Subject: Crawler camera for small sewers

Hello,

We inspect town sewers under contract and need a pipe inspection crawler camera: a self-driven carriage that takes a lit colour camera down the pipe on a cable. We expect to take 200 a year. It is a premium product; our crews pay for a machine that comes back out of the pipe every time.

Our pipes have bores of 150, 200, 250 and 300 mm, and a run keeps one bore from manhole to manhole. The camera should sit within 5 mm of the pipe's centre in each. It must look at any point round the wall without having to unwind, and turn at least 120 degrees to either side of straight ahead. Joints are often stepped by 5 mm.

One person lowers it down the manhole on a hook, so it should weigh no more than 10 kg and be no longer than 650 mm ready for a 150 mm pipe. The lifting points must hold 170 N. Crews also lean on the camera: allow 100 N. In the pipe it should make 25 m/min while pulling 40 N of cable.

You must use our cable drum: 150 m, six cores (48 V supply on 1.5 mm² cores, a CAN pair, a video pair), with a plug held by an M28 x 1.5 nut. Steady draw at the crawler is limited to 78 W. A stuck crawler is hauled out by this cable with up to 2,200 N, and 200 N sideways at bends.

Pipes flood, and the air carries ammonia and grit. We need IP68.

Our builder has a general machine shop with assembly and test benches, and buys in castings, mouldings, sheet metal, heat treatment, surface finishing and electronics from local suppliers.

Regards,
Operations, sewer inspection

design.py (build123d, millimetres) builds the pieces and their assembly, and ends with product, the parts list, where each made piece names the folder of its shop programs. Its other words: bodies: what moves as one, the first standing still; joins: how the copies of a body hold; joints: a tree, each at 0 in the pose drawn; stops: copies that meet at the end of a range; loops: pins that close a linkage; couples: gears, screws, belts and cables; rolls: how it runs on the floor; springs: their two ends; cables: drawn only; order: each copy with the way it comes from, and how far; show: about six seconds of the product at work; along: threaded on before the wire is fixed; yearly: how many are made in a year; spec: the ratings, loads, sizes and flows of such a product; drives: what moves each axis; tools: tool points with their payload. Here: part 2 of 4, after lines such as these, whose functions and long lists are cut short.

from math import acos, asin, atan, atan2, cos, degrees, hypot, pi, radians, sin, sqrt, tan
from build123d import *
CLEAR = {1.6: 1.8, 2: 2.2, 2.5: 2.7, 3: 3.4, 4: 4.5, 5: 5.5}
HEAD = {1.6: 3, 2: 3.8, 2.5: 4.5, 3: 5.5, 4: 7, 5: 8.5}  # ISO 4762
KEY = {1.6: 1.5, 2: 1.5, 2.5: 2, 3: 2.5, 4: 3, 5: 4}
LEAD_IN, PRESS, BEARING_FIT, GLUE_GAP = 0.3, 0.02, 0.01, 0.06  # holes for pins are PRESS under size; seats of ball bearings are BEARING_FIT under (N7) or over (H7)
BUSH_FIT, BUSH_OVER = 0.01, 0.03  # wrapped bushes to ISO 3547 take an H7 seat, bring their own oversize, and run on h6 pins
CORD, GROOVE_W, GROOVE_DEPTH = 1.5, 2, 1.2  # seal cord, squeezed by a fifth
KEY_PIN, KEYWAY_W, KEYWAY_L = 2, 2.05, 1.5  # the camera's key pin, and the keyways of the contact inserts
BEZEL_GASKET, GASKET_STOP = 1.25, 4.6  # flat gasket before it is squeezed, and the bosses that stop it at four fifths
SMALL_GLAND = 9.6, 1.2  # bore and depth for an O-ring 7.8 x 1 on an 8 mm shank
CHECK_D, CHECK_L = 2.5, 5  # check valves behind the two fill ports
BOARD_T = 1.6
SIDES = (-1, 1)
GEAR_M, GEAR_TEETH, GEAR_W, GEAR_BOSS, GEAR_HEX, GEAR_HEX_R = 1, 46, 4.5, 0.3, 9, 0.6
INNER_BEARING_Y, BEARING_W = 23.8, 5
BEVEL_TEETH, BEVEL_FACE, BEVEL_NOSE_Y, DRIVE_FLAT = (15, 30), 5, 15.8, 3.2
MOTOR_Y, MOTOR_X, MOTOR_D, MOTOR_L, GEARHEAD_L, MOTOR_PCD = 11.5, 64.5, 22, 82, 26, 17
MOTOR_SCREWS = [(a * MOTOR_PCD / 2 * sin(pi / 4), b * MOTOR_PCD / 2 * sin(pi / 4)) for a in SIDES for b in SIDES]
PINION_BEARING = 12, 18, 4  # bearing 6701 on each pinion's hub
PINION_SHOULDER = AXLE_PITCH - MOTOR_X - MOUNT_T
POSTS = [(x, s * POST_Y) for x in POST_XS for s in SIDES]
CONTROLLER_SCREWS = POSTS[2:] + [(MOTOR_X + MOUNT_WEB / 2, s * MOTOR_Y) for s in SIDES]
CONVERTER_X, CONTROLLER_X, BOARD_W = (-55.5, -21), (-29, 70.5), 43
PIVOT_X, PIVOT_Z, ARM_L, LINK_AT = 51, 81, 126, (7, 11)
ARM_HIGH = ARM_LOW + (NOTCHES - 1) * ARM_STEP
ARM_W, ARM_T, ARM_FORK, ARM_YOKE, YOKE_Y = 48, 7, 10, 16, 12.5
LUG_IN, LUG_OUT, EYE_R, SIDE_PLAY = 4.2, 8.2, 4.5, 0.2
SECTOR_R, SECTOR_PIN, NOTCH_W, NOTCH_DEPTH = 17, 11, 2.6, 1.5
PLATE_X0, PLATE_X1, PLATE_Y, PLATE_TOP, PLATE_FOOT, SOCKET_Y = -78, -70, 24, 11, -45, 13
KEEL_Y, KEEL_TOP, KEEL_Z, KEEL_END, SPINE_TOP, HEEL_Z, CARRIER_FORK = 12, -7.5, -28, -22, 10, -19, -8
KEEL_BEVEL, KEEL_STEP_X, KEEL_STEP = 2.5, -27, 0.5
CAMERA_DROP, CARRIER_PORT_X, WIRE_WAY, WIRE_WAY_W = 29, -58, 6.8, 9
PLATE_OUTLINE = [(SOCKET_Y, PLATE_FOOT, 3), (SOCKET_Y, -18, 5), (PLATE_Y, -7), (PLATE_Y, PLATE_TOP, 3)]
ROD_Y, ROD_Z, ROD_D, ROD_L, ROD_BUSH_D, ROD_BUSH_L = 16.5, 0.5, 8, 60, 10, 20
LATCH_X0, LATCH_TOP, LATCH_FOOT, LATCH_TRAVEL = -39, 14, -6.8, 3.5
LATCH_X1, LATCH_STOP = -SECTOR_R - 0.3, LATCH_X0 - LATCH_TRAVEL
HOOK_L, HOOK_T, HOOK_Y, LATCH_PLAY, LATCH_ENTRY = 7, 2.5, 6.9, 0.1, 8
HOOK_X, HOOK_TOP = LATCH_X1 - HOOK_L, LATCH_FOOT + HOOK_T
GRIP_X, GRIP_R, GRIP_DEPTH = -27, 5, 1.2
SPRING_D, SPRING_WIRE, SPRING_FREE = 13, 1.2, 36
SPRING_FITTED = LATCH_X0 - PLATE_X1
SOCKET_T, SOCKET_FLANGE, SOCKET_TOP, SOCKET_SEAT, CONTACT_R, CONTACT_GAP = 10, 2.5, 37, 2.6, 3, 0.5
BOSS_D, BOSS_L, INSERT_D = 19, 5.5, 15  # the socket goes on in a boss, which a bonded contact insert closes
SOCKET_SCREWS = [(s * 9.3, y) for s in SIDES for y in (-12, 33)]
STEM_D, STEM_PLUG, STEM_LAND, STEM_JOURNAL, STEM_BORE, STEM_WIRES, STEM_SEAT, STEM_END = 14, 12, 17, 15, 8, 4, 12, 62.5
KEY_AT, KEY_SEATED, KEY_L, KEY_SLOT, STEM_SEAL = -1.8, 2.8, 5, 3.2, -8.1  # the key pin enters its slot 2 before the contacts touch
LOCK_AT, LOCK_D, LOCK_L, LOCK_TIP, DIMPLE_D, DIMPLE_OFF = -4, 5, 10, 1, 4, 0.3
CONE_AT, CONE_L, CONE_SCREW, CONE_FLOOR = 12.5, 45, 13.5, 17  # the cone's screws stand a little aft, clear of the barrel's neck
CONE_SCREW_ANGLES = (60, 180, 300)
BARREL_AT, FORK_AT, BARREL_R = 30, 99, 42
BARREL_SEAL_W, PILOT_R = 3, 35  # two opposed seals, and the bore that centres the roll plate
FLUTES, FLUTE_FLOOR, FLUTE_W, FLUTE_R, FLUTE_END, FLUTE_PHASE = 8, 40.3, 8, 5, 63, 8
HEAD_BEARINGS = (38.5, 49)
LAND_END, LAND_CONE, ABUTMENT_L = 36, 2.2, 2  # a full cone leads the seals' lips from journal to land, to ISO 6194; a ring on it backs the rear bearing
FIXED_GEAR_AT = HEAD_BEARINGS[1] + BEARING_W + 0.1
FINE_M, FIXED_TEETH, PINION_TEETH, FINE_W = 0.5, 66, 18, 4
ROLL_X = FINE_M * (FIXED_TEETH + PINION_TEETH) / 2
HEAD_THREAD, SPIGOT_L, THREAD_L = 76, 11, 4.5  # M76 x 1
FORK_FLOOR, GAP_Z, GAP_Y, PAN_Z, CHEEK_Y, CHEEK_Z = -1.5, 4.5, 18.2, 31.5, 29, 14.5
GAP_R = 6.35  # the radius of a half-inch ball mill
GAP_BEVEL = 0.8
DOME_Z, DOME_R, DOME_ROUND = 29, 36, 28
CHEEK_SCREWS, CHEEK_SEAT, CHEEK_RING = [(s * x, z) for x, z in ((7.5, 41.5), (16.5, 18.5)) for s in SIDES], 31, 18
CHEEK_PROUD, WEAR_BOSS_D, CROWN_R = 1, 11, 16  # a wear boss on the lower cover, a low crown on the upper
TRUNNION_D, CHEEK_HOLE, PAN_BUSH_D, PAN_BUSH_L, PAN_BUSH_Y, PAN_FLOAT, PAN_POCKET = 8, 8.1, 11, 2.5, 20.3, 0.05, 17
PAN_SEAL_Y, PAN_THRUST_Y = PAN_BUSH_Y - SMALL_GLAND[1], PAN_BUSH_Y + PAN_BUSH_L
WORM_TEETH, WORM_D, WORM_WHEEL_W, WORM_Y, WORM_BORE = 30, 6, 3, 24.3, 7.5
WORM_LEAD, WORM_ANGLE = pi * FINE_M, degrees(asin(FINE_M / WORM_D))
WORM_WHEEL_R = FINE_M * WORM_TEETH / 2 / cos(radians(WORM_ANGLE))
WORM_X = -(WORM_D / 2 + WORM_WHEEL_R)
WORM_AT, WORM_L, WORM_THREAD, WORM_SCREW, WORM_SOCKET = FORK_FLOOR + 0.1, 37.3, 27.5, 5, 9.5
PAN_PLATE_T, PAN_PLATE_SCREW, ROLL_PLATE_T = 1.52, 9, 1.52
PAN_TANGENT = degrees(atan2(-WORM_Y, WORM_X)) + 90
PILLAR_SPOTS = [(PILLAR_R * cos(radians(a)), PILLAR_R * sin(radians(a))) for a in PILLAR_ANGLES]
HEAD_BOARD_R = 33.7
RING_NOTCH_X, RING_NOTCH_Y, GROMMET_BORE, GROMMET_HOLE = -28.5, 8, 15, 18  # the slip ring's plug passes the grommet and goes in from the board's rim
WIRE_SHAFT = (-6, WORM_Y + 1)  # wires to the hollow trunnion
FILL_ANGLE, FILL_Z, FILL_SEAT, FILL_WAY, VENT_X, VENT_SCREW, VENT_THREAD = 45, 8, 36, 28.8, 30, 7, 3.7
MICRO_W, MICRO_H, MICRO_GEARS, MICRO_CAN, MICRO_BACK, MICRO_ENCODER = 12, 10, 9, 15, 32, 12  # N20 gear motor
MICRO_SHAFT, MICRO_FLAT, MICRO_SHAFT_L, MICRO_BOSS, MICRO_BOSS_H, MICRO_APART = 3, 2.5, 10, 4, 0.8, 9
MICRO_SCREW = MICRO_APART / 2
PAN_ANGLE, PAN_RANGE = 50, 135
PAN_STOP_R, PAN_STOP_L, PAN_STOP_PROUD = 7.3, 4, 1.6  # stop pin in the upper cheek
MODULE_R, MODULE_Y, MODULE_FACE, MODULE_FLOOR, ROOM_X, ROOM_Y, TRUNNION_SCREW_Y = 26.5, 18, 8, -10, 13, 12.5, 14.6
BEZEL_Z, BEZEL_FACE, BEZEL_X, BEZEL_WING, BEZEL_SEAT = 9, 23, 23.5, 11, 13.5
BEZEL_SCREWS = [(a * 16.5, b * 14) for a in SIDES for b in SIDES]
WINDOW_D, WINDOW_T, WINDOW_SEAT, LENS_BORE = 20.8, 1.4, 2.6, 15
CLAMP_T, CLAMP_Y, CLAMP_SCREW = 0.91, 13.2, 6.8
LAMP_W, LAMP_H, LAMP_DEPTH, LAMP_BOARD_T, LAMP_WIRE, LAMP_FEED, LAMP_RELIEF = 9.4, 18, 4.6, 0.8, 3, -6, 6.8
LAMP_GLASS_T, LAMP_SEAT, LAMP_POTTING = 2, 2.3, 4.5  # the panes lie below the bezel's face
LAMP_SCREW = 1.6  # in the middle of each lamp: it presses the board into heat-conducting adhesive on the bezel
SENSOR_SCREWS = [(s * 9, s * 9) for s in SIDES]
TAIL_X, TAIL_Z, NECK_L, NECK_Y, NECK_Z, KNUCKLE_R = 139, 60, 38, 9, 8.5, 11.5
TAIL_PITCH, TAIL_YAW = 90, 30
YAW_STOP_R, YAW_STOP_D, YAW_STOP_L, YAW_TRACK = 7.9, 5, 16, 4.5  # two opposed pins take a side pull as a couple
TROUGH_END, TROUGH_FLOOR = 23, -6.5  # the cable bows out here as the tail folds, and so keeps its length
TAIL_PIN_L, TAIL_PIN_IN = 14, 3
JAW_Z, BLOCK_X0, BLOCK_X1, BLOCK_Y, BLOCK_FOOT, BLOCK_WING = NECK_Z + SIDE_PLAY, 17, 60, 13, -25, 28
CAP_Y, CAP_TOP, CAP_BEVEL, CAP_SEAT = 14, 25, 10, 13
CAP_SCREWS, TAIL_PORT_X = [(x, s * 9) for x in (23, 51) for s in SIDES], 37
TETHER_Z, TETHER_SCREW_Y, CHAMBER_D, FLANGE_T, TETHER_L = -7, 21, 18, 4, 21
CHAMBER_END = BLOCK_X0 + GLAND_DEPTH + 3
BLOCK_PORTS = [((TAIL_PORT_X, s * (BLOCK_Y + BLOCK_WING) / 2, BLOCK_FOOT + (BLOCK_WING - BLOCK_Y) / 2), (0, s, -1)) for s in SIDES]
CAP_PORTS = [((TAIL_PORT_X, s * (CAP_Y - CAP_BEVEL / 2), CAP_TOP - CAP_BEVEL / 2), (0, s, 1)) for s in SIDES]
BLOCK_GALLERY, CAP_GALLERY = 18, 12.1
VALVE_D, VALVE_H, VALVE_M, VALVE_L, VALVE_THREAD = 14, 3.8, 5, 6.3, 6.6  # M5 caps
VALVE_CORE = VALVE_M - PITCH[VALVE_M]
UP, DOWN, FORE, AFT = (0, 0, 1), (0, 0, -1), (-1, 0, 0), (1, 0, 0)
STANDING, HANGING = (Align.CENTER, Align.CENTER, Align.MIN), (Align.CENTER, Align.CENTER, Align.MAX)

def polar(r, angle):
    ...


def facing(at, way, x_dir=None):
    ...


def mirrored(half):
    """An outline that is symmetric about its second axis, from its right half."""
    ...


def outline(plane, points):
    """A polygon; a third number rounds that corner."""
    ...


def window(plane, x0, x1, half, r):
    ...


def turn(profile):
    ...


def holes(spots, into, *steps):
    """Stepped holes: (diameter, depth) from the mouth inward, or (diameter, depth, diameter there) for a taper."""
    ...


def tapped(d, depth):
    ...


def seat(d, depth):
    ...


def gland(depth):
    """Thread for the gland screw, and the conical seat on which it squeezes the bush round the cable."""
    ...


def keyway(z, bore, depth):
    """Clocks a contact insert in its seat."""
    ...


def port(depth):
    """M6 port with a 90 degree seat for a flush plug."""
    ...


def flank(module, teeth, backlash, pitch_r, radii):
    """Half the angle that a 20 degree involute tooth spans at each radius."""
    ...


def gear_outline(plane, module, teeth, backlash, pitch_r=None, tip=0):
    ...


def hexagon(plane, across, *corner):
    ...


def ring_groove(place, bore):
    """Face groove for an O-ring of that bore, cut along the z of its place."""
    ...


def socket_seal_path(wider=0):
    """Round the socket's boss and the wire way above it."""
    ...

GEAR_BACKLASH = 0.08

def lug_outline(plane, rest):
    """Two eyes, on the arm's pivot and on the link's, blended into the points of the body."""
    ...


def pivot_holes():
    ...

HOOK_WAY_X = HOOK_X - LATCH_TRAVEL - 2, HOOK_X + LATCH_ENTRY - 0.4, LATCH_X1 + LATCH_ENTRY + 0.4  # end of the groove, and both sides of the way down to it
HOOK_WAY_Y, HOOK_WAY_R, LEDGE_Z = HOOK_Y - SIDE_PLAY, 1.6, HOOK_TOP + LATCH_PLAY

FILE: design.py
def make_carrier():
    end, ledge, back = HOOK_WAY_X
    heel = (-HEEL_Z * cos(radians(ARM_HIGH)) - ARM_T / 2) / sin(radians(ARM_HIGH))  # meets the arm's underside at its highest
    shin = Vector(heel, HEEL_Z) + Vector(polar(5, 180 - ARM_HIGH))
    with BuildPart() as carrier:
        extrude(outline(Plane.YZ.offset(PLATE_X0), mirrored([PLATE_OUTLINE[0][:2], *PLATE_OUTLINE[1:]])), PLATE_X1 - PLATE_X0)
        chamfer(carrier.edges().filter_by(Axis.Y).group_by(Axis.Z)[0].sort_by(Axis.X)[-1], 4)
        extrude(outline(Plane.XZ, [(PLATE_X1 - 1, KEEL_TOP), (PLATE_X1 - 1, KEEL_Z), (PLATE_X1, KEEL_Z), (PLATE_X1, -21, 3.3), (-40, KEEL_Z), (KEEL_END, KEEL_Z, 2), (KEEL_END, KEEL_TOP)]), KEEL_Y, both=True)
        for s in SIDES:
            extrude(outline(Plane.YZ, [(s * (KEEL_Y - KEEL_BEVEL), KEEL_Z), (s * KEEL_Y, KEEL_Z), (s * KEEL_Y, KEEL_Z + KEEL_BEVEL)]), -PLATE_X1 - 1, FORE, mode=Mode.SUBTRACT)
            extrude(outline(Plane.XY, [(KEEL_STEP_X, s * (KEEL_Y - KEEL_STEP)), (0, s * (KEEL_Y - KEEL_STEP)), (0, s * KEEL_Y), (KEEL_STEP_X, s * KEEL_Y)]), -KEEL_Z, DOWN, mode=Mode.SUBTRACT)
        extrude(lug_outline(Plane.XZ, [(PLATE_X1, HEEL_Z), (heel, HEEL_Z), (shin.X, shin.Y), (EYE_R, -1), LINK_AT, (6, 15.3), (CARRIER_FORK, SPINE_TOP),
                                       (LATCH_STOP, SPINE_TOP), (LATCH_STOP, PLATE_TOP), (PLATE_X1, PLATE_TOP)]), LUG_OUT, both=True)  # the step stops the drawn latch
        with Locations((CARRIER_FORK + 15, 0, 0)):
            Box(30, 2 * LUG_IN, 40, mode=Mode.SUBTRACT)
        pivot_holes()
        for s in SIDES:
            way = [(end, KEEL_TOP, HOOK_WAY_R), (back, KEEL_TOP, HOOK_WAY_R), (back, PLATE_TOP), (ledge, PLATE_TOP), (ledge, LEDGE_Z), (end, LEDGE_Z, HOOK_WAY_R)]
            extrude(outline(Plane.XZ.offset(-s * HOOK_WAY_Y), way), LUG_OUT, (0, s, 0), mode=Mode.SUBTRACT)
        with BuildSketch(Plane.YZ.offset(PLATE_X0)):
            with Locations((0, -CAMERA_DROP / 2)):
                SlotCenterToCenter(CAMERA_DROP, WIRE_WAY_W, 90)
        extrude(amount=WIRE_WAY, mode=Mode.SUBTRACT)  # the wires come down to the back of the contacts
        holes([(PLATE_X0, 0, -CAMERA_DROP)], AFT, (BOSS_D + 0.1, BOSS_L + 0.1))
        holes([(PLATE_X0, 0, 0)], AFT, (5.5, KEEL_END - PLATE_X0))
        holes([(CARRIER_FORK, 0, 0)], FORE, *gland(CARRIER_FORK - KEEL_END + 1))
        holes([(PLATE_X0, y, z - CAMERA_DROP) for y, z in SOCKET_SCREWS], AFT, *tapped(2.5, 5.3))
        holes([(PLATE_X0, s * ROD_Y, ROD_Z) for s in SIDES], AFT, *seat(ROD_D - PRESS, PLATE_X1 - PLATE_X0))
        holes([(CARRIER_PORT_X, 0, PLATE_TOP)], DOWN, (VALVE_M, VALVE_THREAD), (VALVE_CORE, PLATE_TOP))  # the socket is tested for leaks here
    return carrier.part


def make_latch():
    inner, outer, root = LUG_OUT + SIDE_PLAY, ROD_Y - ROD_BUSH_D / 2 - 0.1, NOTCH_DEPTH - SECTOR_R
    with BuildPart() as latch:
        extrude(outline(Plane.YZ.offset(LATCH_X0), mirrored([(PLATE_Y - 2.5, LATCH_FOOT), (PLATE_Y, LATCH_FOOT + 2.5), (PLATE_Y, LATCH_TOP - 3), (PLATE_Y - 3, LATCH_TOP)])), LATCH_X1 - LATCH_X0)
        extrude(outline(Plane.XZ, [(LATCH_X0, SPINE_TOP + 1), (LATCH_X0 + 6, LATCH_TOP), (LATCH_X0, LATCH_TOP)]), PLATE_Y, both=True, mode=Mode.SUBTRACT)  # thumb ramp
        extrude(outline(Plane.YZ, mirrored([(inner, -20), (inner, SPINE_TOP + LATCH_PLAY)])), LATCH_X0, mode=Mode.SUBTRACT)
        for s in SIDES:
            extrude(outline(Plane.YZ.offset(HOOK_X), [(s * HOOK_Y, LATCH_FOOT), (s * inner, LATCH_FOOT), (s * inner, HOOK_TOP), (s * HOOK_Y, HOOK_TOP)]), HOOK_L, AFT)
            tooth = [(y, e * (NOTCH_W / 2 - 0.08)) for y, e in ((s * inner, -1), (s * outer, -1), (s * outer, 1), (s * inner, 1))]
            extrude(outline(Plane.YZ.offset(LATCH_X1), tooth), root - LATCH_X1)
        holes([(LATCH_X0, s * ROD_Y, ROD_Z) for s in SIDES], AFT, *seat(ROD_BUSH_D + BUSH_FIT, LATCH_X1 - LATCH_X0))  # open at both ends, so the rods push silt out
        holes([(GRIP_X, s * (PLATE_Y + GRIP_R - GRIP_DEPTH), LATCH_TOP) for s in SIDES], DOWN, (2 * GRIP_R, LATCH_TOP - LATCH_FOOT))  # for finger and thumb, level with the rods
    return latch.part


def make_latch_spring():
    with BuildPart() as spring:
        Cylinder(SPRING_D / 2, SPRING_FITTED, align=STANDING)
        Hole(SPRING_D / 2 - SPRING_WIRE)
    return spring.part


def socket_outline(plane):
    foot = PLATE_FOOT + CAMERA_DROP
    return outline(plane, mirrored([(SOCKET_Y, foot, 3), (SOCKET_Y, 4, 3), (10.5, 9, 5), (10.5, 12, 5), (SOCKET_Y, 17, 3), (SOCKET_Y, SOCKET_TOP, 3)]))


SOCKET_END, INSERT_L = -SOCKET_T - BOSS_L, SOCKET_T + BOSS_L - STEM_PLUG - CONTACT_GAP


def make_socket_block():
    with BuildPart() as block:
        extrude(socket_outline(Plane.XY), -SOCKET_T)
        chamfer(block.edges().group_by(Axis.Z)[-1], 0.8)
        extrude(outline(Plane.XY.offset(-SOCKET_T), mirrored([(x, y + CAMERA_DROP, *r) for x, y, *r in PLATE_OUTLINE])), SOCKET_FLANGE)  # covers the guide rods' ends
        with Locations((0, 0, -SOCKET_T)):
            Cylinder(BOSS_D / 2, BOSS_L, align=HANGING)
        chamfer(block.edges().group_by(Axis.Z)[0], LEAD_IN)
        holes([(0, 0, 0)], DOWN, (STEM_D + 0.8, 0.4, STEM_D), (STEM_D, STEM_PLUG + CONTACT_GAP), (INSERT_D, -SOCKET_END))
        keyway(SOCKET_END, INSERT_D, KEYWAY_L)
        holes([(0, 0, STEM_SEAL + GROOVE_W / 2)], DOWN, (STEM_D + 2 * GROOVE_DEPTH, GROOVE_W))  # the O-ring stays here, behind lock and key
        with BuildSketch(Pos(0, STEM_D / 2, 0)):
            SlotOverall(2 * (KEY_L - KEY_SEATED) + 2.2, KEYWAY_W, 90)
        extrude(amount=-KEY_SLOT, mode=Mode.SUBTRACT)
        holes([(x, y, 0) for x, y in SOCKET_SCREWS], DOWN, (4.8, SOCKET_SEAT), (CLEAR[2.5], SOCKET_T))
        holes([(0, 0, LOCK_AT)], (0, -1, 0), (LOCK_D, -PLATE_FOOT - CAMERA_DROP))
        extrude(Pos(0, 0, -SOCKET_T) * Face(socket_seal_path(GROOVE_W / 2), [socket_seal_path(-GROOVE_W / 2)]), GROOVE_DEPTH, UP, mode=Mode.SUBTRACT)
    return block.part


# ---- Camera
NUT_AT, NUT_D, NUT_T, NUT_PITCH, NUT_THREAD = FIXED_GEAR_AT + 1 + FINE_W, 16, 3, 1, 4.5  # M12 x 1
PADS_D, PADS_L, PLUG_R, JOURNAL_R = 10, 4, STEM_D / 2 - 0.02, (STEM_JOURNAL - BEARING_FIT) / 2
LAND_SLOPE = (STEM_LAND / 2 - JOURNAL_R) / LAND_CONE


def stem_profile(stock=0):
    """The shoulder at 0 bears on the socket's face. stock: what is left on the seals' land for the grinder."""
    land, gear = STEM_LAND / 2, STEM_SEAT / 2 - 0.01
    return [(PADS_D / 2, -STEM_PLUG), (6.55, -STEM_PLUG), (PLUG_R, 0.9 - STEM_PLUG), (PLUG_R, 0), (land, 0), (land, 8), (9.5, 8), (11.5, CONE_AT - 1), (11.5, CONE_AT), (land + stock, CONE_AT),
            (land + stock, LAND_END - stock / LAND_SLOPE), (JOURNAL_R, LAND_END + LAND_CONE), (JOURNAL_R, FIXED_GEAR_AT - LEAD_IN), (JOURNAL_R - LEAD_IN, FIXED_GEAR_AT), (gear, FIXED_GEAR_AT),
            (gear, STEM_END - 0.6), (gear - 0.6, STEM_END), (STEM_BORE / 2, STEM_END), (STEM_BORE / 2, CONE_AT), (STEM_WIRES / 2, CONE_AT - 0.7), (STEM_WIRES / 2, PADS_L - STEM_PLUG), (PADS_D / 2, PADS_L - STEM_PLUG)]


def make_stem():
    with BuildPart() as stem:
        turn(stem_profile())
        holes([(0, -PLUG_R, LOCK_AT + DIMPLE_OFF)], (0, 1, 0), (DIMPLE_D, DIMPLE_D / 2, 0))
        holes([(0, STEM_D / 2, KEY_AT)], (0, -1, 0), (KEY_PIN - PRESS, KEY_SEATED + 0.5))
        keyway(-STEM_PLUG, PADS_D, KEYWAY_L)
    return stem.part


ABUTMENT_AT, ABUTMENT_BORE = HEAD_BEARINGS[0] - ABUTMENT_L, JOURNAL_R + 0.04
ABUTMENT_MOUTH = STEM_LAND / 2 - LAND_SLOPE * (ABUTMENT_AT - LAND_END)
ABUTMENT_PROFILE = [(ABUTMENT_MOUTH, 0), (11.7, 0), (11.7, ABUTMENT_L - 0.4), (8.9, ABUTMENT_L - 0.4), (8.9, ABUTMENT_L), (ABUTMENT_BORE, ABUTMENT_L), (ABUTMENT_BORE, (ABUTMENT_MOUTH - ABUTMENT_BORE) / LAND_SLOPE)]


def make_abutment_ring():
    """Lies in the barrel between seals and bearing, whose bore keeps it centred, and seats on the stem's cone as the barrel goes on."""
    with BuildPart() as ring:
        turn(ABUTMENT_PROFILE)
    return ring.part


CONE_PROFILE = [(8.82, 0), (11.5, 0), (36, CONE_L), (33.5, CONE_L), (16.5, CONE_FLOOR), (8.52, CONE_FLOOR), (8.52, LEAD_IN)]


def make_cone():
    with BuildPart() as cone:
        turn(CONE_PROFILE)
        for angle in CONE_SCREW_ANGLES:
            holes([(*polar(25, angle), CONE_SCREW)], (*polar(-1, angle), 0), (4.2, 9), (4, 18))
    return cone.part


BARREL_L, SEAT_R, SEALS_END = FORK_AT - BARREL_AT, (24 - BEARING_FIT) / 2, 2 * BARREL_SEAL_W + 0.2
SEAT_A, SEAT_B = (z - BARREL_AT for z in HEAD_BEARINGS)
BARREL_PROFILE = [(12.8, 0), (15, 0), (15.5, 0.5), (15.5, 21), (28, 21), (32.5, 28), (37, 28), (BARREL_R, 34.5), (BARREL_R, BARREL_L - 0.8), (BARREL_R - 0.8, BARREL_L), (38.9, BARREL_L), (38.5, BARREL_L - 1),
                  (38.5, BARREL_L - 5), (HEAD_THREAD / 2, BARREL_L - 5.5), (HEAD_THREAD / 2, BARREL_L - 12), (38.2, BARREL_L - 12), (38.2, BARREL_L - 15), (37, BARREL_L - 15), (37, 44), (PILOT_R, 40.5), (PILOT_R, 33),
                  (33.5, 31), (31, 31), (27, 24), (12.3, 24), (SEAT_R, 24 - LEAD_IN), (SEAT_R, SEAT_B), (10.7, SEAT_B), (10.7, SEAT_A + BEARING_W), (SEAT_R, SEAT_A + BEARING_W), (SEAT_R, SEALS_END), (12.5, SEALS_END),
                  (12.5, LEAD_IN)]  # two bearings 6802; two seals 17 x 25 x 3, back to back


def make_barrel():
    with BuildPart() as barrel:
        turn(BARREL_PROFILE)
        with BuildSketch(Plane.XY.offset(FLUTE_END)):
            with PolarLocations(FLUTE_FLOOR + FLUTE_R + 1, FLUTES, FLUTE_PHASE):
                RectangleRounded(2 * FLUTE_R + 2, FLUTE_W + 2 * FLUTE_R, FLUTE_R)
        extrude(amount=-FLUTE_END, mode=Mode.SUBTRACT)
    return barrel.part


DOME = [(41.2, 0), (41.5, 0.6), (36.8, 17, 30), (DOME_R, DOME_Z - 2), (DOME_R, DOME_Z + DOME_ROUND, DOME_ROUND), (0, DOME_Z + DOME_ROUND)]
FORK_PROFILE = [(0, FORK_FLOOR), (34.5, FORK_FLOOR), (34.5, -SPIGOT_L), (37.3, -SPIGOT_L), (HEAD_THREAD / 2, 0.7 - SPIGOT_L), (HEAD_THREAD / 2, THREAD_L - SPIGOT_L), (37.2, THREAD_L - SPIGOT_L), (37.2, -4.5),
                (38.47, -4.5), (38.47, -3.5), (37.3, -3.5), (37.3, -1.5), (38.47, -1.5), (38.47, 0), *DOME]
POCKET_DEPTH = CHEEK_Y - PAN_THRUST_Y
PAN_PLATE_SPOTS = [(WORM_X + x, -WORM_Y + y) for x, y in (polar(s * PAN_PLATE_SCREW, PAN_TANGENT) for s in SIDES)]


def make_fork():
    with BuildPart() as fork:
        turn(FORK_PROFILE)
        extrude(outline(Plane.YZ, mirrored([(GAP_Y, GAP_Z, GAP_R), (GAP_Y, 70)])), 50, both=True, mode=Mode.SUBTRACT)
        rim = fork.edges().filter_by_position(Axis.Y, -GAP_Y - 0.1, GAP_Y + 0.1).filter_by_position(Axis.Z, GAP_Z - 0.1, 70)
        chamfer(rim - rim.filter_by(Axis.X), GAP_BEVEL)
        extrude(window(Plane.XY.offset(GAP_Z), -25, 25, GAP_Y, 8.1), 20, mode=Mode.SUBTRACT)  # room for the module to swing
        for s in SIDES:
            extrude(outline(Plane.YZ, [(s * CHEEK_Y, CHEEK_Z), (s * 50, CHEEK_Z), (s * 50, 70), (s * CHEEK_Y, 70)]), 50, both=True, mode=Mode.SUBTRACT)
            inward = (0, -s, 0)
            holes([(0, s * CHEEK_Y, PAN_Z)], inward, (PAN_POCKET, POCKET_DEPTH), (PAN_BUSH_D + 2 * LEAD_IN, POCKET_DEPTH + LEAD_IN, PAN_BUSH_D), (PAN_BUSH_D, CHEEK_Y - PAN_BUSH_Y),
                  (SMALL_GLAND[0], CHEEK_Y - PAN_SEAL_Y), (CHEEK_HOLE, CHEEK_Y - GAP_Y + 1))
            holes([(x, s * CHEEK_Y, z) for x, z in CHEEK_SCREWS], inward, *tapped(2, 4.9))
        holes([(0, CHEEK_Y - POCKET_DEPTH, PAN_Z + PAN_STOP_R)], (0, -1, 0), (KEY_PIN - PRESS, PAN_STOP_L - PAN_STOP_PROUD + 0.5))
        holes([(WORM_X, -WORM_Y, FORK_FLOOR)], UP, (12.6, 2), (WORM_BORE, WORM_AT + WORM_L + 0.1 - FORK_FLOOR))
        holes([(ROLL_X, 0, FORK_FLOOR)], UP, (10, 2))  # clears the roll motor's encoder
        holes([(*WIRE_SHAFT, FORK_FLOOR)], UP, (5, PAN_Z - 2.5 - FORK_FLOOR))
        holes([(x, y, FORK_FLOOR) for x, y in PILLAR_SPOTS], UP, *tapped(2.5, 6.7))
        holes([(x, y, FORK_FLOOR) for x, y in PAN_PLATE_SPOTS], UP, *tapped(2, 4.2))
        holes([(*polar(FILL_SEAT + 8, FILL_ANGLE), FILL_Z)], (*polar(-1, FILL_ANGLE), 0), (VALVE_D + 0.3, 8), (VALVE_M, 8 + VALVE_THREAD), (VALVE_CORE, 9.3 + VALVE_THREAD))
        holes([(*polar(FILL_WAY, FILL_ANGLE), FORK_FLOOR)], UP, *seat(CHECK_D - PRESS, FILL_Z - FORK_FLOOR))
        holes([(VENT_X, s * VENT_SCREW, GAP_Z) for s in SIDES], DOWN, *tapped(2, VENT_THREAD))
        holes([(VENT_X, 0, FORK_FLOOR)], UP, (4, GAP_Z - FORK_FLOOR))
    return fork.part


PAN_BUSH_BORE, PAN_BUSH_R = TRUNNION_D / 2 + 0.025, (PAN_BUSH_D + BUSH_OVER) / 2
PAN_BUSH_PROFILE = [(PAN_BUSH_BORE, 0), (PAN_BUSH_R - LEAD_IN, 0), (PAN_BUSH_R, LEAD_IN), (PAN_BUSH_R, PAN_BUSH_L), (PAN_BUSH_BORE + LEAD_IN, PAN_BUSH_L), (PAN_BUSH_BORE, PAN_BUSH_L - LEAD_IN)]


def make_pan_bush():
    """Pressed into the cheek and greased; the trunnion slides in by hand."""
    with BuildPart() as bush:
        turn(PAN_BUSH_PROFILE)
    return bush.part


def cheek_cover(crowned):
    top = DOME_R + CHEEK_PROUD
    with BuildPart() as cover:
        turn([(0, 0), *DOME])
        extrude(outline(Plane.YZ, [(CHEEK_Y, CHEEK_Z + 0.2), (50, CHEEK_Z + 0.2), (50, 70), (CHEEK_Y, 70)]), 50, both=True, mode=Mode.INTERSECT)
        if crowned:
            with Locations(facing((0, top - CROWN_R, PAN_Z), (0, 1, 0))):
                Sphere(CROWN_R, arc_size1=degrees(asin((CHEEK_Y + CROWN_R - top) / CROWN_R)), align=None)
        else:
            with Locations(facing((0, CHEEK_Y, PAN_Z), (0, 1, 0))):
                Cylinder(WEAR_BOSS_D / 2, top - CHEEK_Y, align=STANDING)
        holes([(0, CHEEK_Y, PAN_Z)], (0, 1, 0), (13, 3))  # room for the wires to turn
        ring_groove(facing((0, CHEEK_Y, PAN_Z), (0, 1, 0)), CHEEK_RING)
        holes([(x, 40, z) for x, z in CHEEK_SCREWS], (0, -1, 0), (4.3, 40 - CHEEK_SEAT), (CLEAR[2], 40 - CHEEK_Y))
    return cover.part


def make_upper_cheek_cover():
    return cheek_cover(crowned=True)


def make_lower_cheek_cover():
    return cheek_cover(crowned=False)


FINE_BACKLASH, WORM_BACKLASH, TOOTH_LEAD_IN = 0.05, 0.03, 0.7
FIXED_L, FIXED_TIP, PINION_TIP = 1 + FINE_W, FINE_M * (FIXED_TEETH / 2 + 1), FINE_M * (PINION_TEETH / 2 + 1)
ROLL_SPRING, ROLL_SPRING_FREE, SPRING_RECESS_R = (12.2, 25, 0.7, 1.4), 1.6, 12.8  # bore, outside, thickness and fitted height
# a nut and a disc spring clamp the fixed gear to the stem's shoulder with about 300 N. The nut is drawn up until the gear slips at 0.6 N m,
# above the drive's peak and below what the gearhead bears, and is locked there with compound
FIXED_PROFILE = [(STEM_SEAT / 2 + 0.01, 0), (8.9, 0), (8.9, 1), (FIXED_TIP, 1), (FIXED_TIP, FIXED_L - TOOTH_LEAD_IN), (FIXED_TIP - TOOTH_LEAD_IN, FIXED_L), (SPRING_RECESS_R, FIXED_L),
                 (SPRING_RECESS_R, FIXED_L - ROLL_SPRING[3]), (STEM_SEAT / 2 + 0.01, FIXED_L - ROLL_SPRING[3])]


def cut_teeth(plane, teeth, backlash, width):
    with BuildSketch() as gaps:
        Circle(FINE_M * teeth / 2 + 2)
        add(gear_outline(Plane.XY, FINE_M, teeth, backlash, tip=0.1), mode=Mode.SUBTRACT)
    extrude(plane * gaps.sketch, width, mode=Mode.SUBTRACT)


def make_fixed_gear():
    with BuildPart() as gear:
        turn(FIXED_PROFILE)
        cut_teeth(Plane.XY.offset(1), FIXED_TEETH, FINE_BACKLASH, FINE_W)
    return gear.part


PINION_L, PINION_HUB, ROLL_SCREW = 7.2, 3.75, 5.5
PINION_PROFILE = [(1.51, 0), (PINION_TIP - TOOTH_LEAD_IN, 0), (PINION_TIP, TOOTH_LEAD_IN), (PINION_TIP, FINE_W), (PINION_HUB, FINE_W), (PINION_HUB, PINION_L), (1.51 + LEAD_IN, PINION_L), (1.51, PINION_L - LEAD_IN)]


def make_roll_pinion():
    with BuildPart() as pinion:
        turn(PINION_PROFILE)
        cut_teeth(Plane.XY, PINION_TEETH, FINE_BACKLASH, FINE_W)
        holes([(0, 0, ROLL_SCREW)], (0, 1, 0), (2, 5))
    return pinion.part


def make_roll_plate():
    """Its rim slides into the barrel's bore and the motor's boss fits its hole: these two set the gears' centre distance."""
    with BuildPart() as plate:
        with BuildSketch():
            Circle(PILOT_R - 0.03)
            Circle(GROMMET_HOLE / 2, mode=Mode.SUBTRACT)
            with Locations((WORM_X, -WORM_Y)):
                Circle(10, mode=Mode.SUBTRACT)
        extrude(amount=-ROLL_PLATE_T)
        holes([(x, y, 0) for x, y in PILLAR_SPOTS], DOWN, (2.9, ROLL_PLATE_T))
        holes([(ROLL_X, 0, 0)], DOWN, (MICRO_BOSS + 0.02, ROLL_PLATE_T))
        holes([(ROLL_X, s * MICRO_SCREW, 0) for s in SIDES], DOWN, (CLEAR[1.6], ROLL_PLATE_T))
    return plate.part


def make_pan_plate():
    with BuildPart() as plate:
        with BuildSketch():
            SlotOverall(2 * PAN_PLATE_SCREW + 7, 10)
        extrude(amount=-PAN_PLATE_T)
        Hole((MICRO_BOSS + 0.2) / 2)
        holes([(s * MICRO_SCREW, 0, 0) for s in SIDES], DOWN, (CLEAR[1.6], PAN_PLATE_T))
        holes([(s * PAN_PLATE_SCREW, 0, 0) for s in SIDES], DOWN, (CLEAR[2], PAN_PLATE_T))
    return plate.part


WORM_TIP, WORM_ROOT, WORM_GAP = WORM_D / 2 + FINE_M, WORM_D / 2 - 1.25 * FINE_M, 0.35
# the worm's collar and its tip each stop 0.1 short of a face, so a knock on the module doesn't load the motor's shaft
WORM_PROFILE = [(0, 0), (2.8, 0), (2.8, 2), (3.4, 2), (3.73, 2 + LEAD_IN), (3.73, WORM_THREAD - 4), (WORM_ROOT - 0.05, WORM_THREAD - 4), (WORM_ROOT - 0.05, WORM_THREAD), (WORM_TIP, WORM_THREAD), (WORM_TIP, WORM_L - 1), (WORM_TIP - 1, WORM_L), (0, WORM_L)]
WORM_START = WORM_THREAD - WORM_LEAD


def make_worm():
    flare = WORM_GAP / 2 + (WORM_TIP + 0.1 - WORM_ROOT) * tan(radians(20))
    with BuildPart() as groove:
        sweep(outline(Plane.XZ, [(WORM_ROOT, -WORM_GAP / 2), (WORM_TIP + 0.1, -flare), (WORM_TIP + 0.1, flare), (WORM_ROOT, WORM_GAP / 2)]), Edge.make_helix(WORM_LEAD, WORM_LEAD, WORM_D / 2), is_frenet=True)
    with BuildPart() as worm:
        turn(WORM_PROFILE)
        for k in range(8):
            add(groove.part.moved(Pos(0, 0, WORM_START + k * WORM_LEAD)), mode=Mode.SUBTRACT)
        holes([(0, 0, 0)], UP, *seat(3.02, WORM_SOCKET))
        holes([(0, 0, WORM_SCREW)], (0, 1, 0), (2, 5))
    return worm.part


# a 20 degree cone leads each trunnion through its O-rings; its flat lies under their free bore, and runs out at 20 degrees before the first gland
TRUNNION_TIP, TRUNNION_FLAT, TRUNNION_FLAT_L, TRUNNION_RUN_OUT = 0.9, 3.7, 3.5, 9.525 / 2  # the radius of a three-eighths ball mill
TRUNNION_L, SHANK_R, TRUNNION_BORE = PAN_THRUST_Y - ROOM_Y + TRUNNION_TIP, TRUNNION_D / 2 - 0.01, 4
WHEEL_STEP = WORM_Y - WORM_WHEEL_W / 2 - PAN_THRUST_Y + 0.2


# three disc springs clamp the worm wheel to its trunnion's flange: it slips at about 0.45 N m, under half of what its teeth bear
CLUTCH_R, CLUTCH_FACE, STUB_D, PAN_SPRING, PAN_SPRINGS = 5.3, WHEEL_STEP + 1, 5, (5.2, 10, 0.5, 0.57), 3
WHEEL_TOP = WHEEL_STEP + WORM_WHEEL_W
STUB_END = WHEEL_TOP + PAN_SPRINGS * PAN_SPRING[3]
STOP_HUB_R, STOP_DISC_R, STOP_DISC_T, STOP_REBATE = 5, 8.3, 2.6, PAN_STOP_PROUD + 0.3
# the trunnions are drawn from the bush's outer face; the shank points to -z
TRUNNION_SHANK = [(SHANK_R - TRUNNION_TIP * tan(radians(20)), -TRUNNION_L), (SHANK_R, TRUNNION_TIP - TRUNNION_L), (SHANK_R, PAN_FLOAT)]

DRIVE_TRUNNION = [(0, -TRUNNION_L), *TRUNNION_SHANK, (CLUTCH_R, PAN_FLOAT), (CLUTCH_R, CLUTCH_FACE), (STUB_D / 2 - 0.015, CLUTCH_FACE), (STUB_D / 2 - 0.015, STUB_END - 0.2), (STUB_D / 2 - 0.2, STUB_END), (0, STUB_END)]
HOLLOW_TRUNNION = [(TRUNNION_BORE / 2, -TRUNNION_L), *TRUNNION_SHANK, (STOP_HUB_R, PAN_FLOAT), (STOP_HUB_R, WHEEL_STEP), (STOP_DISC_R, WHEEL_STEP), (STOP_DISC_R, STOP_DISC_T),
                   (TRUNNION_BORE / 2 + 0.5, STOP_DISC_T), (TRUNNION_BORE / 2, STOP_DISC_T - 0.5)]


def trunnion_flat():
    with BuildSketch(Plane.YZ) as flat:
        with Locations((TRUNNION_FLAT + TRUNNION_RUN_OUT, -TRUNNION_L)):
            SlotCenterToCenter(2 * TRUNNION_FLAT_L, 2 * TRUNNION_RUN_OUT, 90)
    extrude(flat.sketch, SHANK_R, both=True, mode=Mode.SUBTRACT)


def make_worm_wheel():
    twist = degrees(WORM_WHEEL_W * tan(radians(WORM_ANGLE)) / WORM_WHEEL_R)
    with BuildPart() as wheel:
        teeth = gear_outline(Plane.XY.offset(WHEEL_STEP).rotated((0, 0, -twist / 2)), FINE_M, WORM_TEETH, WORM_BACKLASH, WORM_WHEEL_R)
        add(Solid.extrude_linear_with_rotation(teeth, (0, 0, WHEEL_STEP), (0, 0, WORM_WHEEL_W), twist))
        holes([(0, 0, 0)], UP, (2 * CLUTCH_R + 0.2, CLUTCH_FACE), (STUB_D, WHEEL_TOP + 1))
    return wheel.part


def make_drive_trunnion():
    with BuildPart() as trunnion:
        turn(DRIVE_TRUNNION)
        trunnion_flat()
        holes([(0, 0, STUB_END)], DOWN, *tapped(3, 6))
    return trunnion.part


def make_hollow_trunnion():
    """The stop pin runs under its disc, out of the wires' way, and meets a lug at each end of the pan."""
    half = 180 - PAN_RANGE
    apex = (KEY_PIN / 2 + 0.02) / sin(radians(half))
    across, back = polar(2 * STOP_DISC_R, 90 - half)
    with BuildPart() as trunnion:
        turn(HOLLOW_TRUNNION)
        trunnion_flat()
        with BuildSketch() as rebate:
            Circle(STOP_DISC_R + 1)
            Circle(STOP_HUB_R + 0.2, mode=Mode.SUBTRACT)
            Polygon((0, -apex), (-across, -apex - back), (across, -apex - back), align=None, mode=Mode.SUBTRACT)
            fillet([v for v in rebate.vertices() if v.Y < 0 and hypot(v.X, v.Y) < STOP_HUB_R + 0.5], 1.7)
        extrude(amount=STOP_REBATE, mode=Mode.SUBTRACT)
    return trunnion.part


def make_module_housing():
    with BuildPart() as housing:
        Cylinder(MODULE_R, 2 * MODULE_Y, rotation=(90, 0, 0))
        split(bisect_by=Plane.XY.offset(MODULE_FACE), keep=Keep.BOTTOM)
        extrude(window(Plane.XY.offset(MODULE_FLOOR), -ROOM_X, ROOM_X, ROOM_Y, 3.3), MODULE_R, mode=Mode.SUBTRACT)
        for s in SIDES:
            holes([(0, s * MODULE_Y, 0)], (0, -s, 0), (SMALL_GLAND[0] + 0.4, 0.2, SMALL_GLAND[0]), SMALL_GLAND, (TRUNNION_D, MODULE_Y))
        holes([(0, s * TRUNNION_SCREW_Y, MODULE_FACE) for s in SIDES], DOWN, (2.5, MODULE_FACE - 1))
        holes([(x, y, MODULE_FACE) for x, y in BEZEL_SCREWS], DOWN, *tapped(2.5, 5.3))
        holes([(x, y, MODULE_FLOOR) for x, y in SENSOR_SCREWS], DOWN, *tapped(2, 4.6))
    return housing.part


LAMP_PLANES = [Plane((s * (BEZEL_X - BEZEL_WING / 2), 0, BEZEL_FACE - BEZEL_WING / 2), (1, 0, -s), (s, 0, 1)) for s in SIDES]


def make_bezel():
    with BuildPart() as bezel:
        extrude(outline(Plane.XZ, mirrored([(BEZEL_X, BEZEL_Z), (BEZEL_X, BEZEL_FACE - BEZEL_WING), (BEZEL_X - BEZEL_WING, BEZEL_FACE)])), MODULE_Y, both=True)
        extrude(window(Plane.XY, -BEZEL_X, BEZEL_X, MODULE_Y, 4), BEZEL_FACE, mode=Mode.INTERSECT)
        with Locations([(x, y, MODULE_FACE) for x, y in BEZEL_SCREWS]):
            Cylinder(GASKET_STOP / 2, BEZEL_Z - MODULE_FACE, align=STANDING)
        holes([(0, 0, BEZEL_FACE)], DOWN, (WINDOW_D + 0.2, WINDOW_SEAT), (LENS_BORE, BEZEL_FACE))
        for plane in LAMP_PLANES:
            extrude(window(plane, -LAMP_W / 2 - 1, LAMP_W / 2 + 1, LAMP_H / 2 + 1, 3), -LAMP_SEAT, mode=Mode.SUBTRACT)
            extrude(window(plane, -LAMP_W / 2, LAMP_W / 2, LAMP_H / 2, 2), -LAMP_DEPTH, mode=Mode.SUBTRACT)
            holes([plane.from_local_coords((0, LAMP_FEED, 0))], -plane.z_dir, (5.8, LAMP_RELIEF), (LAMP_WIRE, 15))  # clears the soldered leads
            holes([plane.from_local_coords((0, 0, -LAMP_DEPTH))], -plane.z_dir, *tapped(LAMP_SCREW, 3.8))
        holes([(x, y, BEZEL_FACE) for x, y in BEZEL_SCREWS], DOWN, (5, BEZEL_FACE - BEZEL_SEAT), (CLEAR[2.5], BEZEL_FACE))
        holes([(a * CLAMP_SCREW, b * CLAMP_Y, BEZEL_FACE) for a in SIDES for b in SIDES], DOWN, *tapped(2, 4.7))
    return bezel.part


def make_bezel_gasket():
    with BuildPart() as gasket:
        extrude(window(Plane.XY, -BEZEL_X - 1, BEZEL_X + 1, MODULE_Y, 3), BEZEL_GASKET)
        extrude(window(Plane.XY, -ROOM_X, ROOM_X, ROOM_Y, 3.3), BEZEL_GASKET, mode=Mode.SUBTRACT)
        holes([(x, y, 0) for x, y in BEZEL_SCREWS], UP, (GASKET_STOP + 0.5, BEZEL_GASKET))
    return gasket.part


def make_window_clamp():
    with BuildPart() as clamp:
        extrude(window(Plane.XY, -11, 11, 4.2, 1.5), CLAMP_T)
        holes([(s * CLAMP_SCREW, 0, 0) for s in SIDES], UP, (CLEAR[2], CLAMP_T))
    return clamp.part


def make_lamp_window():
    with BuildPart() as glass:
        extrude(window(Plane.XY, -LAMP_W / 2 - 0.9, LAMP_W / 2 + 0.9, LAMP_H / 2 + 0.9, 2.9), LAMP_GLASS_T)
    return glass.part


# ---- Tail coupling
def make_neck():
    with BuildPart() as neck:
        extrude(outline(Plane.XZ, [(-NECK_Z, -NECK_Z, NECK_Z), (NECK_L, -NECK_Z), (NECK_L, NECK_Z), (-NECK_Z, NECK_Z, 1)]), NECK_Y, both=True)
        with Locations((NECK_L, 0, 0)):
            Cylinder(KNUCKLE_R, 2 * NECK_Z)
        # the cable crosses both axes between the pins
        extrude(window(Plane.XY.offset(TROUGH_FLOOR), -20, TROUGH_END, 3, 2.5), 20, mode=Mode.SUBTRACT)
        extrude(window(Plane.YZ.offset(NECK_L - 6), -8, 8, 2.5, 2.4), 20, mode=Mode.SUBTRACT)
        holes([(0, 0, 0)], AFT, (5, NECK_L))
        for s in SIDES:
            holes([(0, s * NECK_Y, 0)], (0, -s, 0), *seat(8 + BUSH_FIT, NECK_Y))
            holes([(NECK_L, 0, s * NECK_Z)], (0, 0, -s), *seat(8 + BUSH_FIT, NECK_Z))
        with BuildSketch(Pos(NECK_L, 0, -NECK_Z)):
            for middle in (0, 180):
                SlotArc(Edge.make_three_point_arc(*(polar(YAW_STOP_R, middle + k * (TAIL_YAW - 0.6)) for k in (-1, 0, 1))), YAW_STOP_D + 0.2)
        extrude(amount=YAW_TRACK, mode=Mode.SUBTRACT)  # the stop pins run here
    return neck.part


PIN_SEATED, YAW_STOP_SEATED = TAIL_PIN_IN + TAIL_PIN_L - JAW_Z, YAW_STOP_L - YAW_TRACK


def make_tail_block():
    slope = BLOCK_WING - BLOCK_Y
    with BuildPart() as block:
        extrude(outline(Plane.YZ.offset(BLOCK_X0), mirrored([(BLOCK_Y, BLOCK_FOOT), (BLOCK_WING, BLOCK_FOOT + slope), (BLOCK_WING, JAW_Z - slope), (BLOCK_Y, JAW_Z)])), BLOCK_X1 - BLOCK_X0)
        extrude(outline(Plane.XY.offset(BLOCK_FOOT), [(-BLOCK_Y, -BLOCK_Y, 10), (BLOCK_X0, -BLOCK_Y), (BLOCK_X0, BLOCK_Y), (-BLOCK_Y, BLOCK_Y, 10)]), -JAW_Z - BLOCK_FOOT)
        holes([(0, 0, -JAW_Z)], DOWN, *seat(6 - PRESS, PIN_SEATED), (6 - PRESS, PIN_SEATED + 0.36, 4), (4, -BLOCK_FOOT))  # the pin stops on the step, and is driven out through the hole
        holes([(s * YAW_STOP_R, 0, -JAW_Z) for s in SIDES], DOWN, *seat(YAW_STOP_D - PRESS, YAW_STOP_SEATED))
        holes([(BLOCK_X1, 0, TETHER_Z)], FORE, (CHAMBER_D + 1.6, 0.8, CHAMBER_D), (CHAMBER_D, BLOCK_X1 - CHAMBER_END))
        holes([(BLOCK_X0, 0, 0)], AFT, *gland(16))
        holes([(BLOCK_X0, s * TETHER_SCREW_Y, TETHER_Z) for s in SIDES], AFT, (7.6, 2), (CLEAR[4], BLOCK_X1))
        holes([(x, y, JAW_Z) for x, y in CAP_SCREWS], DOWN, *tapped(4, 6.8))
        holes([(TAIL_PORT_X, 0, JAW_Z)], DOWN, (8.2, GROOVE_DEPTH), (4, JAW_Z))  # O-ring 5 x 1.5
        for spot, way in BLOCK_PORTS:  # the chamber is dried and tested for leaks through these
            holes([spot], -Vector(way), *port(BLOCK_GALLERY))
    return block.part


def make_tail_cap():
    with BuildPart() as cap:
        extrude(outline(Plane.YZ.offset(-BLOCK_Y), mirrored([(CAP_Y, JAW_Z), (CAP_Y, CAP_TOP - CAP_BEVEL), (CAP_Y - CAP_BEVEL, CAP_TOP)])), BLOCK_X1 + BLOCK_Y)
        extrude(outline(Plane.XZ, [(-BLOCK_Y, JAW_Z + 3), (14, CAP_TOP), (-BLOCK_Y, CAP_TOP)]), CAP_Y, both=True, mode=Mode.SUBTRACT)
        extrude(outline(Plane.XY, [(-BLOCK_Y, -10, 9), (BLOCK_X0, -CAP_Y), (BLOCK_X1, -CAP_Y), (BLOCK_X1, CAP_Y), (BLOCK_X0, CAP_Y), (-BLOCK_Y, 10, 9)]), CAP_TOP, mode=Mode.INTERSECT)
        holes([(0, 0, JAW_Z)], UP, *seat(6 - PRESS, CAP_TOP))
        holes([(x, y, CAP_TOP) for x, y in CAP_SCREWS], DOWN, (7.6, CAP_TOP - CAP_SEAT), (CLEAR[4], CAP_TOP))
        holes([(TAIL_PORT_X, 0, JAW_Z)], UP, (4, 6))
        for spot, way in CAP_PORTS:
            holes([spot], -Vector(way), *port(CAP_GALLERY))
    return cap.part


TETHER_THREAD = (10, TETHER_L)  # M28 x 1.5 for the tether plug's nut
TETHER_PROFILE = [(6, -7), (8.6, -7), (8.98, -6), (8.98, -4.5), (7.8, -4.5), (7.8, -2.5), (8.98, -2.5), (8.98, 0), (26, 0), (26, FLANGE_T), (12.9, FLANGE_T), (12.9, TETHER_THREAD[0]), (14, TETHER_THREAD[0]),
                  (14, TETHER_L - 1), (13, TETHER_L), (10.5, TETHER_L), (10, TETHER_L - 0.5), (10, 12), (8, 12), (8, 0), (6, 0)]


def make_tether_socket():
    with BuildPart() as socket:
        turn(TETHER_PROFILE)
        with BuildSketch():
            Circle(30)
            add(outline(Plane.XY, mirrored([(9, -14.5), (25, -4, 3), (25, 4, 3), (9, 14.5)])), mode=Mode.SUBTRACT)
        extrude(amount=FLANGE_T, mode=Mode.SUBTRACT)
        holes([(s * TETHER_SCREW_Y, 0, 0) for s in SIDES], UP, (4, FLANGE_T))
        keyway(12, 16, -KEYWAY_L)
        with Locations((0, 12, TETHER_L)):
            Box(4, 6, 3, align=HANGING, mode=Mode.SUBTRACT)  # keys the plug
    return socket.part


# ---- Circuit boards
def make_converter_board():
    with BuildPart() as board:
        extrude(window(Plane.XY, *CONVERTER_X, BOARD_W / 2, 5), BOARD_T)
        holes([(x, y, 0) for x, y in POSTS], UP, (CLEAR[2.5], BOARD_T))
    return board.part


def make_controller_board():
    with BuildPart() as board:
        extrude(window(Plane.XY, *CONTROLLER_X, BOARD_W / 2, 2), BOARD_T)
        holes([(x, y, 0) for x, y in CONTROLLER_SCREWS], UP, (CLEAR[2.5], BOARD_T))
    return board.part


def make_camera_board():
    with BuildPart() as board:
        with BuildSketch():
            Circle(HEAD_BOARD_R)
            with Locations((ROLL_X, 0)):
                RectangleRounded(12, 14, 1.5, mode=Mode.SUBTRACT)
            with Locations((WORM_X, -WORM_Y)):
                Circle(9, mode=Mode.SUBTRACT)
            add(window(Plane.XY, -2 * HEAD_BOARD_R, RING_NOTCH_X, RING_NOTCH_Y, 1.5), mode=Mode.SUBTRACT)
        extrude(amount=BOARD_T)
        holes([(x, y, 0) for x, y in PILLAR_SPOTS], UP, (CLEAR[2.5], BOARD_T))
    return board.part


def make_lamp_board():
    with BuildPart() as board:
        extrude(window(Plane.XY, 0.2 - LAMP_W / 2, LAMP_W / 2 - 0.2, LAMP_H / 2 - 0.2, 2), LAMP_BOARD_T)
        Hole(CLEAR[LAMP_SCREW] / 2)
    return board.part


# ---- Bought parts
def hex_socket(z, across, depth):
    extrude(hexagon(Plane.XY.offset(z), across), -depth, mode=Mode.SUBTRACT)


def shank(d, length):
    return [(0, -length), (0.38 * d, -length), (d / 2, 0.12 * d - length)]


def cap_screw(d, length):
    with BuildPart() as screw:
        turn([*shank(d, length), (d / 2, 0), (HEAD[d] / 2, 0), (HEAD[d] / 2, 0.9 * d), (HEAD[d] / 2 - 0.1 * d, d), (0, d)])
        hex_socket(d, KEY[d], 0.55 * d)
    return screw.part


def sunk_screw(d, length):
    with BuildPart() as screw:
        turn([*shank(d, length), (d / 2, -0.62 * d), (1.12 * d, 0), (0, 0)])
        hex_socket(0, 0.65 * d, 0.44 * d)
    return screw.part


def button_screw(d, length):
    with BuildPart() as screw:
        turn([*shank(d, length), (d / 2, 0), (0.95 * d, 0), (0.95 * d, 0.15 * d), (0.45 * d, 0.55 * d), (0, 0.55 * d)])
        hex_socket(0.55 * d, 0.65 * d, 0.35 * d)
    return screw.part


def pan_screw(d, length):
    with BuildPart() as screw:
        turn([*shank(d, length), (d / 2, 0), (d, 0), (d, 0.36 * d), (0.6 * d, 0.8 * d), (0, 0.8 * d)])
        with Locations((0, 0, 0.8 * d)):
            for angle in (0, 90):
                Box(d, 0.25 * d, 0.45 * d, rotation=(0, 0, angle), align=HANGING, mode=Mode.SUBTRACT)
    return screw.part


def set_screw(d, length):
    with BuildPart() as screw:
        turn([*shank(d, length), (d / 2, 0), (0, 0)])
        hex_socket(0, d / 2, 0.39 * d)
    return screw.part


def cone_point_screw(d, length, tip):
    with BuildPart() as screw:
        turn([(0, -length), (tip / 2, -length), (d / 2, (d - tip) / 2 - length), (d / 2, 0), (0, 0)])
        hex_socket(0, d / 2, 0.6 * d)
    return screw.part


def round_nut(d, outside, thick):
    with BuildPart() as nut:
        turn([(d / 2, 0), (outside / 2, 0), (outside / 2, thick - 0.3), (outside / 2 - 0.3, thick), (d / 2, thick)])
        with Locations((0, 0, thick)):
            Box(outside, 2, 1.2, align=HANGING, mode=Mode.SUBTRACT)  # for a tube spanner's pegs
    return nut.part


def dowel(d, length):
    with BuildPart() as pin:
        Cylinder(d / 2, length, align=STANDING)
        chamfer(pin.edges().filter_by(GeomType.CIRCLE), d / 10)
    return pin.part


def sleeve(bore, outside, length):
    with BuildPart() as ring:
        Cylinder(outside / 2, length, align=STANDING)
        Hole(bore / 2)
    return ring.part


def bearing(bore, outside, width):
    """Inner ring, outer ring."""
    step, edge = bore + (outside - bore) * 0.32, width / 20
    with BuildPart() as outer:
        turn([(step / 2 + 0.05, 0.3), (outside / 2 - 0.16 * (outside - bore), 0.3), (outside / 2 - 0.16 * (outside - bore), 0), (outside / 2 - edge, 0), (outside / 2, edge), (outside / 2, width - edge), (outside / 2 - edge, width),
              (outside / 2 - 0.16 * (outside - bore), width), (outside / 2 - 0.16 * (outside - bore), width - 0.3), (step / 2 + 0.05, width - 0.3)])
    return sleeve(bore, step, width), outer.part


def o_ring(bore, cord):
    with BuildPart() as ring:
        Torus((bore + cord) / 2, cord / 2)
    return ring.part


def seal_cord(path):
    with BuildPart() as cord:
        with BuildSketch(Plane(origin=path @ 0, z_dir=path % 0)):
            RegularPolygon(CORD / 2, 8, major_radius=False, rotation=22.5)
        sweep(path=path)
    return cord.part


def lip_seal(bore, outside, width):
    r, h = bore / 2, (outside - bore) / 2
    with BuildPart() as seal:
        turn([(r + a * h, b * width) for a, b in [(0.93, 0), (1, 0.1), (1, 0.9), (0.93, 1), (0.72, 1), (0.72, 0.28), (0.35, 0.28), (0.4, 0.95), (0.23, 0.95), (-0.04, 0.72), (0.2, 0.28), (0.2, 0)]])
    return seal.part


def disc_spring(bore, outside, thick, height):
    """The outer edge stands on z = 0."""
    with BuildPart() as spring:
        turn([(bore / 2, height - thick), (outside / 2, 0), (outside / 2, thick), (bore / 2, height)])
    return spring.part


def standoff(length):
    with BuildPart() as post:
        extrude(hexagon(Plane.XY, 5), length)
        Cylinder(1.25, 6, align=HANGING)
        holes([(0, 0, length)], DOWN, (2.5, 5))
    return post.part


def open_clip(bore, outside, thick, mouth):
    with BuildPart() as clip:
        with BuildSketch():
            Circle(outside / 2)
            Circle(bore / 2, mode=Mode.SUBTRACT)
            Rectangle(mouth, outside, align=(Align.CENTER, Align.MAX), mode=Mode.SUBTRACT)
        extrude(amount=thick)
    return clip.part


def bevel_gear(teeth, mate, rest):
    """Straight teeth; the apex is the origin. rest: the body's section from the heel round to the toe."""
    cone, reach = atan2(teeth, mate), GEAR_M * hypot(teeth, mate) / 2
    pitch_r, toe = GEAR_M * teeth / 2 / cos(cone), 1 - BEVEL_FACE / reach
    middle, rise = Vector(sin(cone), 0, cos(cone)) * reach, Vector(cos(cone), 0, -sin(cone))
    radii = [pitch_r + GEAR_M * k for k in (-1.5, -0.5, 0, 0.5, 0.95)]
    side = [polar(r, h) for r, h in zip(radii, flank(GEAR_M, teeth, GEAR_BACKLASH, pitch_r, radii))]
    heel = [middle + rise * (x - pitch_r) + Vector(0, y, 0) for x, y in side + [(x, -y) for x, y in side[::-1]]]
    root = middle - rise * 1.25 * GEAR_M
    with BuildPart() as gear:
        turn([(root.X * toe * 0.98, root.Z * toe * 0.98), (root.X * 1.02, root.Z * 1.02), *rest])
        with PolarLocations(0, teeth):
            add(Solid.make_loft([Wire.make_polygon([p * k for p in heel]) for k in (toe, 1)], ruled=True))
    return gear.part


def make_bevel_pinion():
    bore, _, width = PINION_BEARING
    hub, toe, end = (bore + BEARING_FIT) / 2, 10.7, PINION_SHOULDER + width + 0.5
    with BuildPart() as pinion:
        add(bevel_gear(*BEVEL_TEETH, [(6.8, 16.1), (6.8, PINION_SHOULDER), (hub, PINION_SHOULDER), (hub, end - LEAD_IN), (hub - LEAD_IN, end), (3.01, end), (3.01, toe)]))
        with Locations((0, 2.52 + 0.4, toe + 0.5)):
            Box(3.6, 0.8, end - toe - 0.5, align=STANDING)  # the flat of the D bore
    return pinion.part


def make_bevel_wheel():
    nose, back = BEVEL_NOSE_Y - MOTOR_Y, INNER_BEARING_Y - MOTOR_Y
    with BuildPart() as wheel:
        add(bevel_gear(*BEVEL_TEETH[::-1], [(14.7, 10.5), (5.2, 10.5), (5.2, back), (4, back), (4, nose), (6, nose), (6, 5.9)]))
        with Locations((0, DRIVE_FLAT + 0.62, nose)):
            Box(6, 1.2, back - nose - 0.8, align=STANDING)
    return wheel.part


def make_drive_motor():
    with BuildPart() as motor:
        r = MOTOR_D / 2
        turn([(3.05, -4), (3.05, 2), (5.98, 2), (5.98, 0), (r - 0.4, 0), (r, -0.4), (r, 0.5 - GEARHEAD_L), (r - 0.5, -GEARHEAD_L), (r, -0.5 - GEARHEAD_L), (r, 9 - MOTOR_L), (r - 1, 9 - MOTOR_L), (r - 1, -MOTOR_L), (0, -MOTOR_L), (0, -4)])
        holes([(x, y, 0) for x, y in MOTOR_SCREWS], DOWN, (2.5, 4.6))
        with Locations((0, 4, -MOTOR_L)):
            Box(12, 4, 2.5, align=HANGING)  # six-way plug for motor and encoder
    return motor.part


def d_shaft(d, start, end, flat_from):
    with BuildPart() as shaft:
        turn([(0, start), (d / 2, start), (d / 2, end - LEAD_IN), (d / 2 - LEAD_IN, end), (0, end)])
        with Locations((0, d - 0.5, flat_from)):
            Box(d, d, end, align=STANDING, mode=Mode.SUBTRACT)
    return shaft.part


def make_micro_motor():
    end = -MICRO_GEARS - MICRO_CAN
    top = Align.CENTER, Align.CENTER, Align.MAX
    with BuildPart() as motor:
        Box(MICRO_W, MICRO_H, 1.5, align=top)  # front plate
        with Locations((0, 0, -MICRO_GEARS + 1)):
            Box(MICRO_W, MICRO_H, 1, align=top)
        with Locations((MICRO_W / 2 - 1.1, 1.1 - MICRO_H / 2, -0.5), (1.1 - MICRO_W / 2, MICRO_H / 2 - 1.1, -0.5)):
            Cylinder(1, MICRO_GEARS - 1, align=top)  # posts between the plates
        with Locations((-1.8, -1.8, 0.8 - MICRO_GEARS)):
            Cylinder(2.9, 3.2, align=(Align.CENTER, Align.CENTER, Align.MIN))  # a middle gear
        Cylinder(MICRO_BOSS / 2, MICRO_BOSS_H, align=(Align.CENTER, Align.CENTER, Align.MIN))
        Cylinder(MICRO_SHAFT / 2 + 0.03, 4, mode=Mode.SUBTRACT)
        with Locations((-MICRO_APART / 2, 0, 0), (MICRO_APART / 2, 0, 0)):
            Cylinder(0.8, 4, mode=Mode.SUBTRACT)
        with BuildSketch(Plane.XY.offset(-MICRO_GEARS)):
            Circle(MICRO_W / 2)
            Rectangle(MICRO_W + 1, MICRO_H, mode=Mode.INTERSECT)
        extrude(amount=-MICRO_CAN)
        with Locations((0, 0, end)):
            Cylinder(2.5, 1, align=top)  # rear bearing
        with Locations((-4, 0, end), (4, 0, end)):
            Box(0.4, 1.8, 3, align=top)  # terminals
        if MICRO_ENCODER:
            with Locations((0, 0, end - 2)):
                Box(MICRO_ENCODER, MICRO_H, 1, align=top)
                Cylinder(0.5, 4, align=top)
            with Locations((0, 0, -MICRO_BACK)):
                Cylinder(3.8, 3, align=(Align.CENTER, Align.CENTER, Align.MIN))  # magnet on the motor's rear shaft
    return motor.part
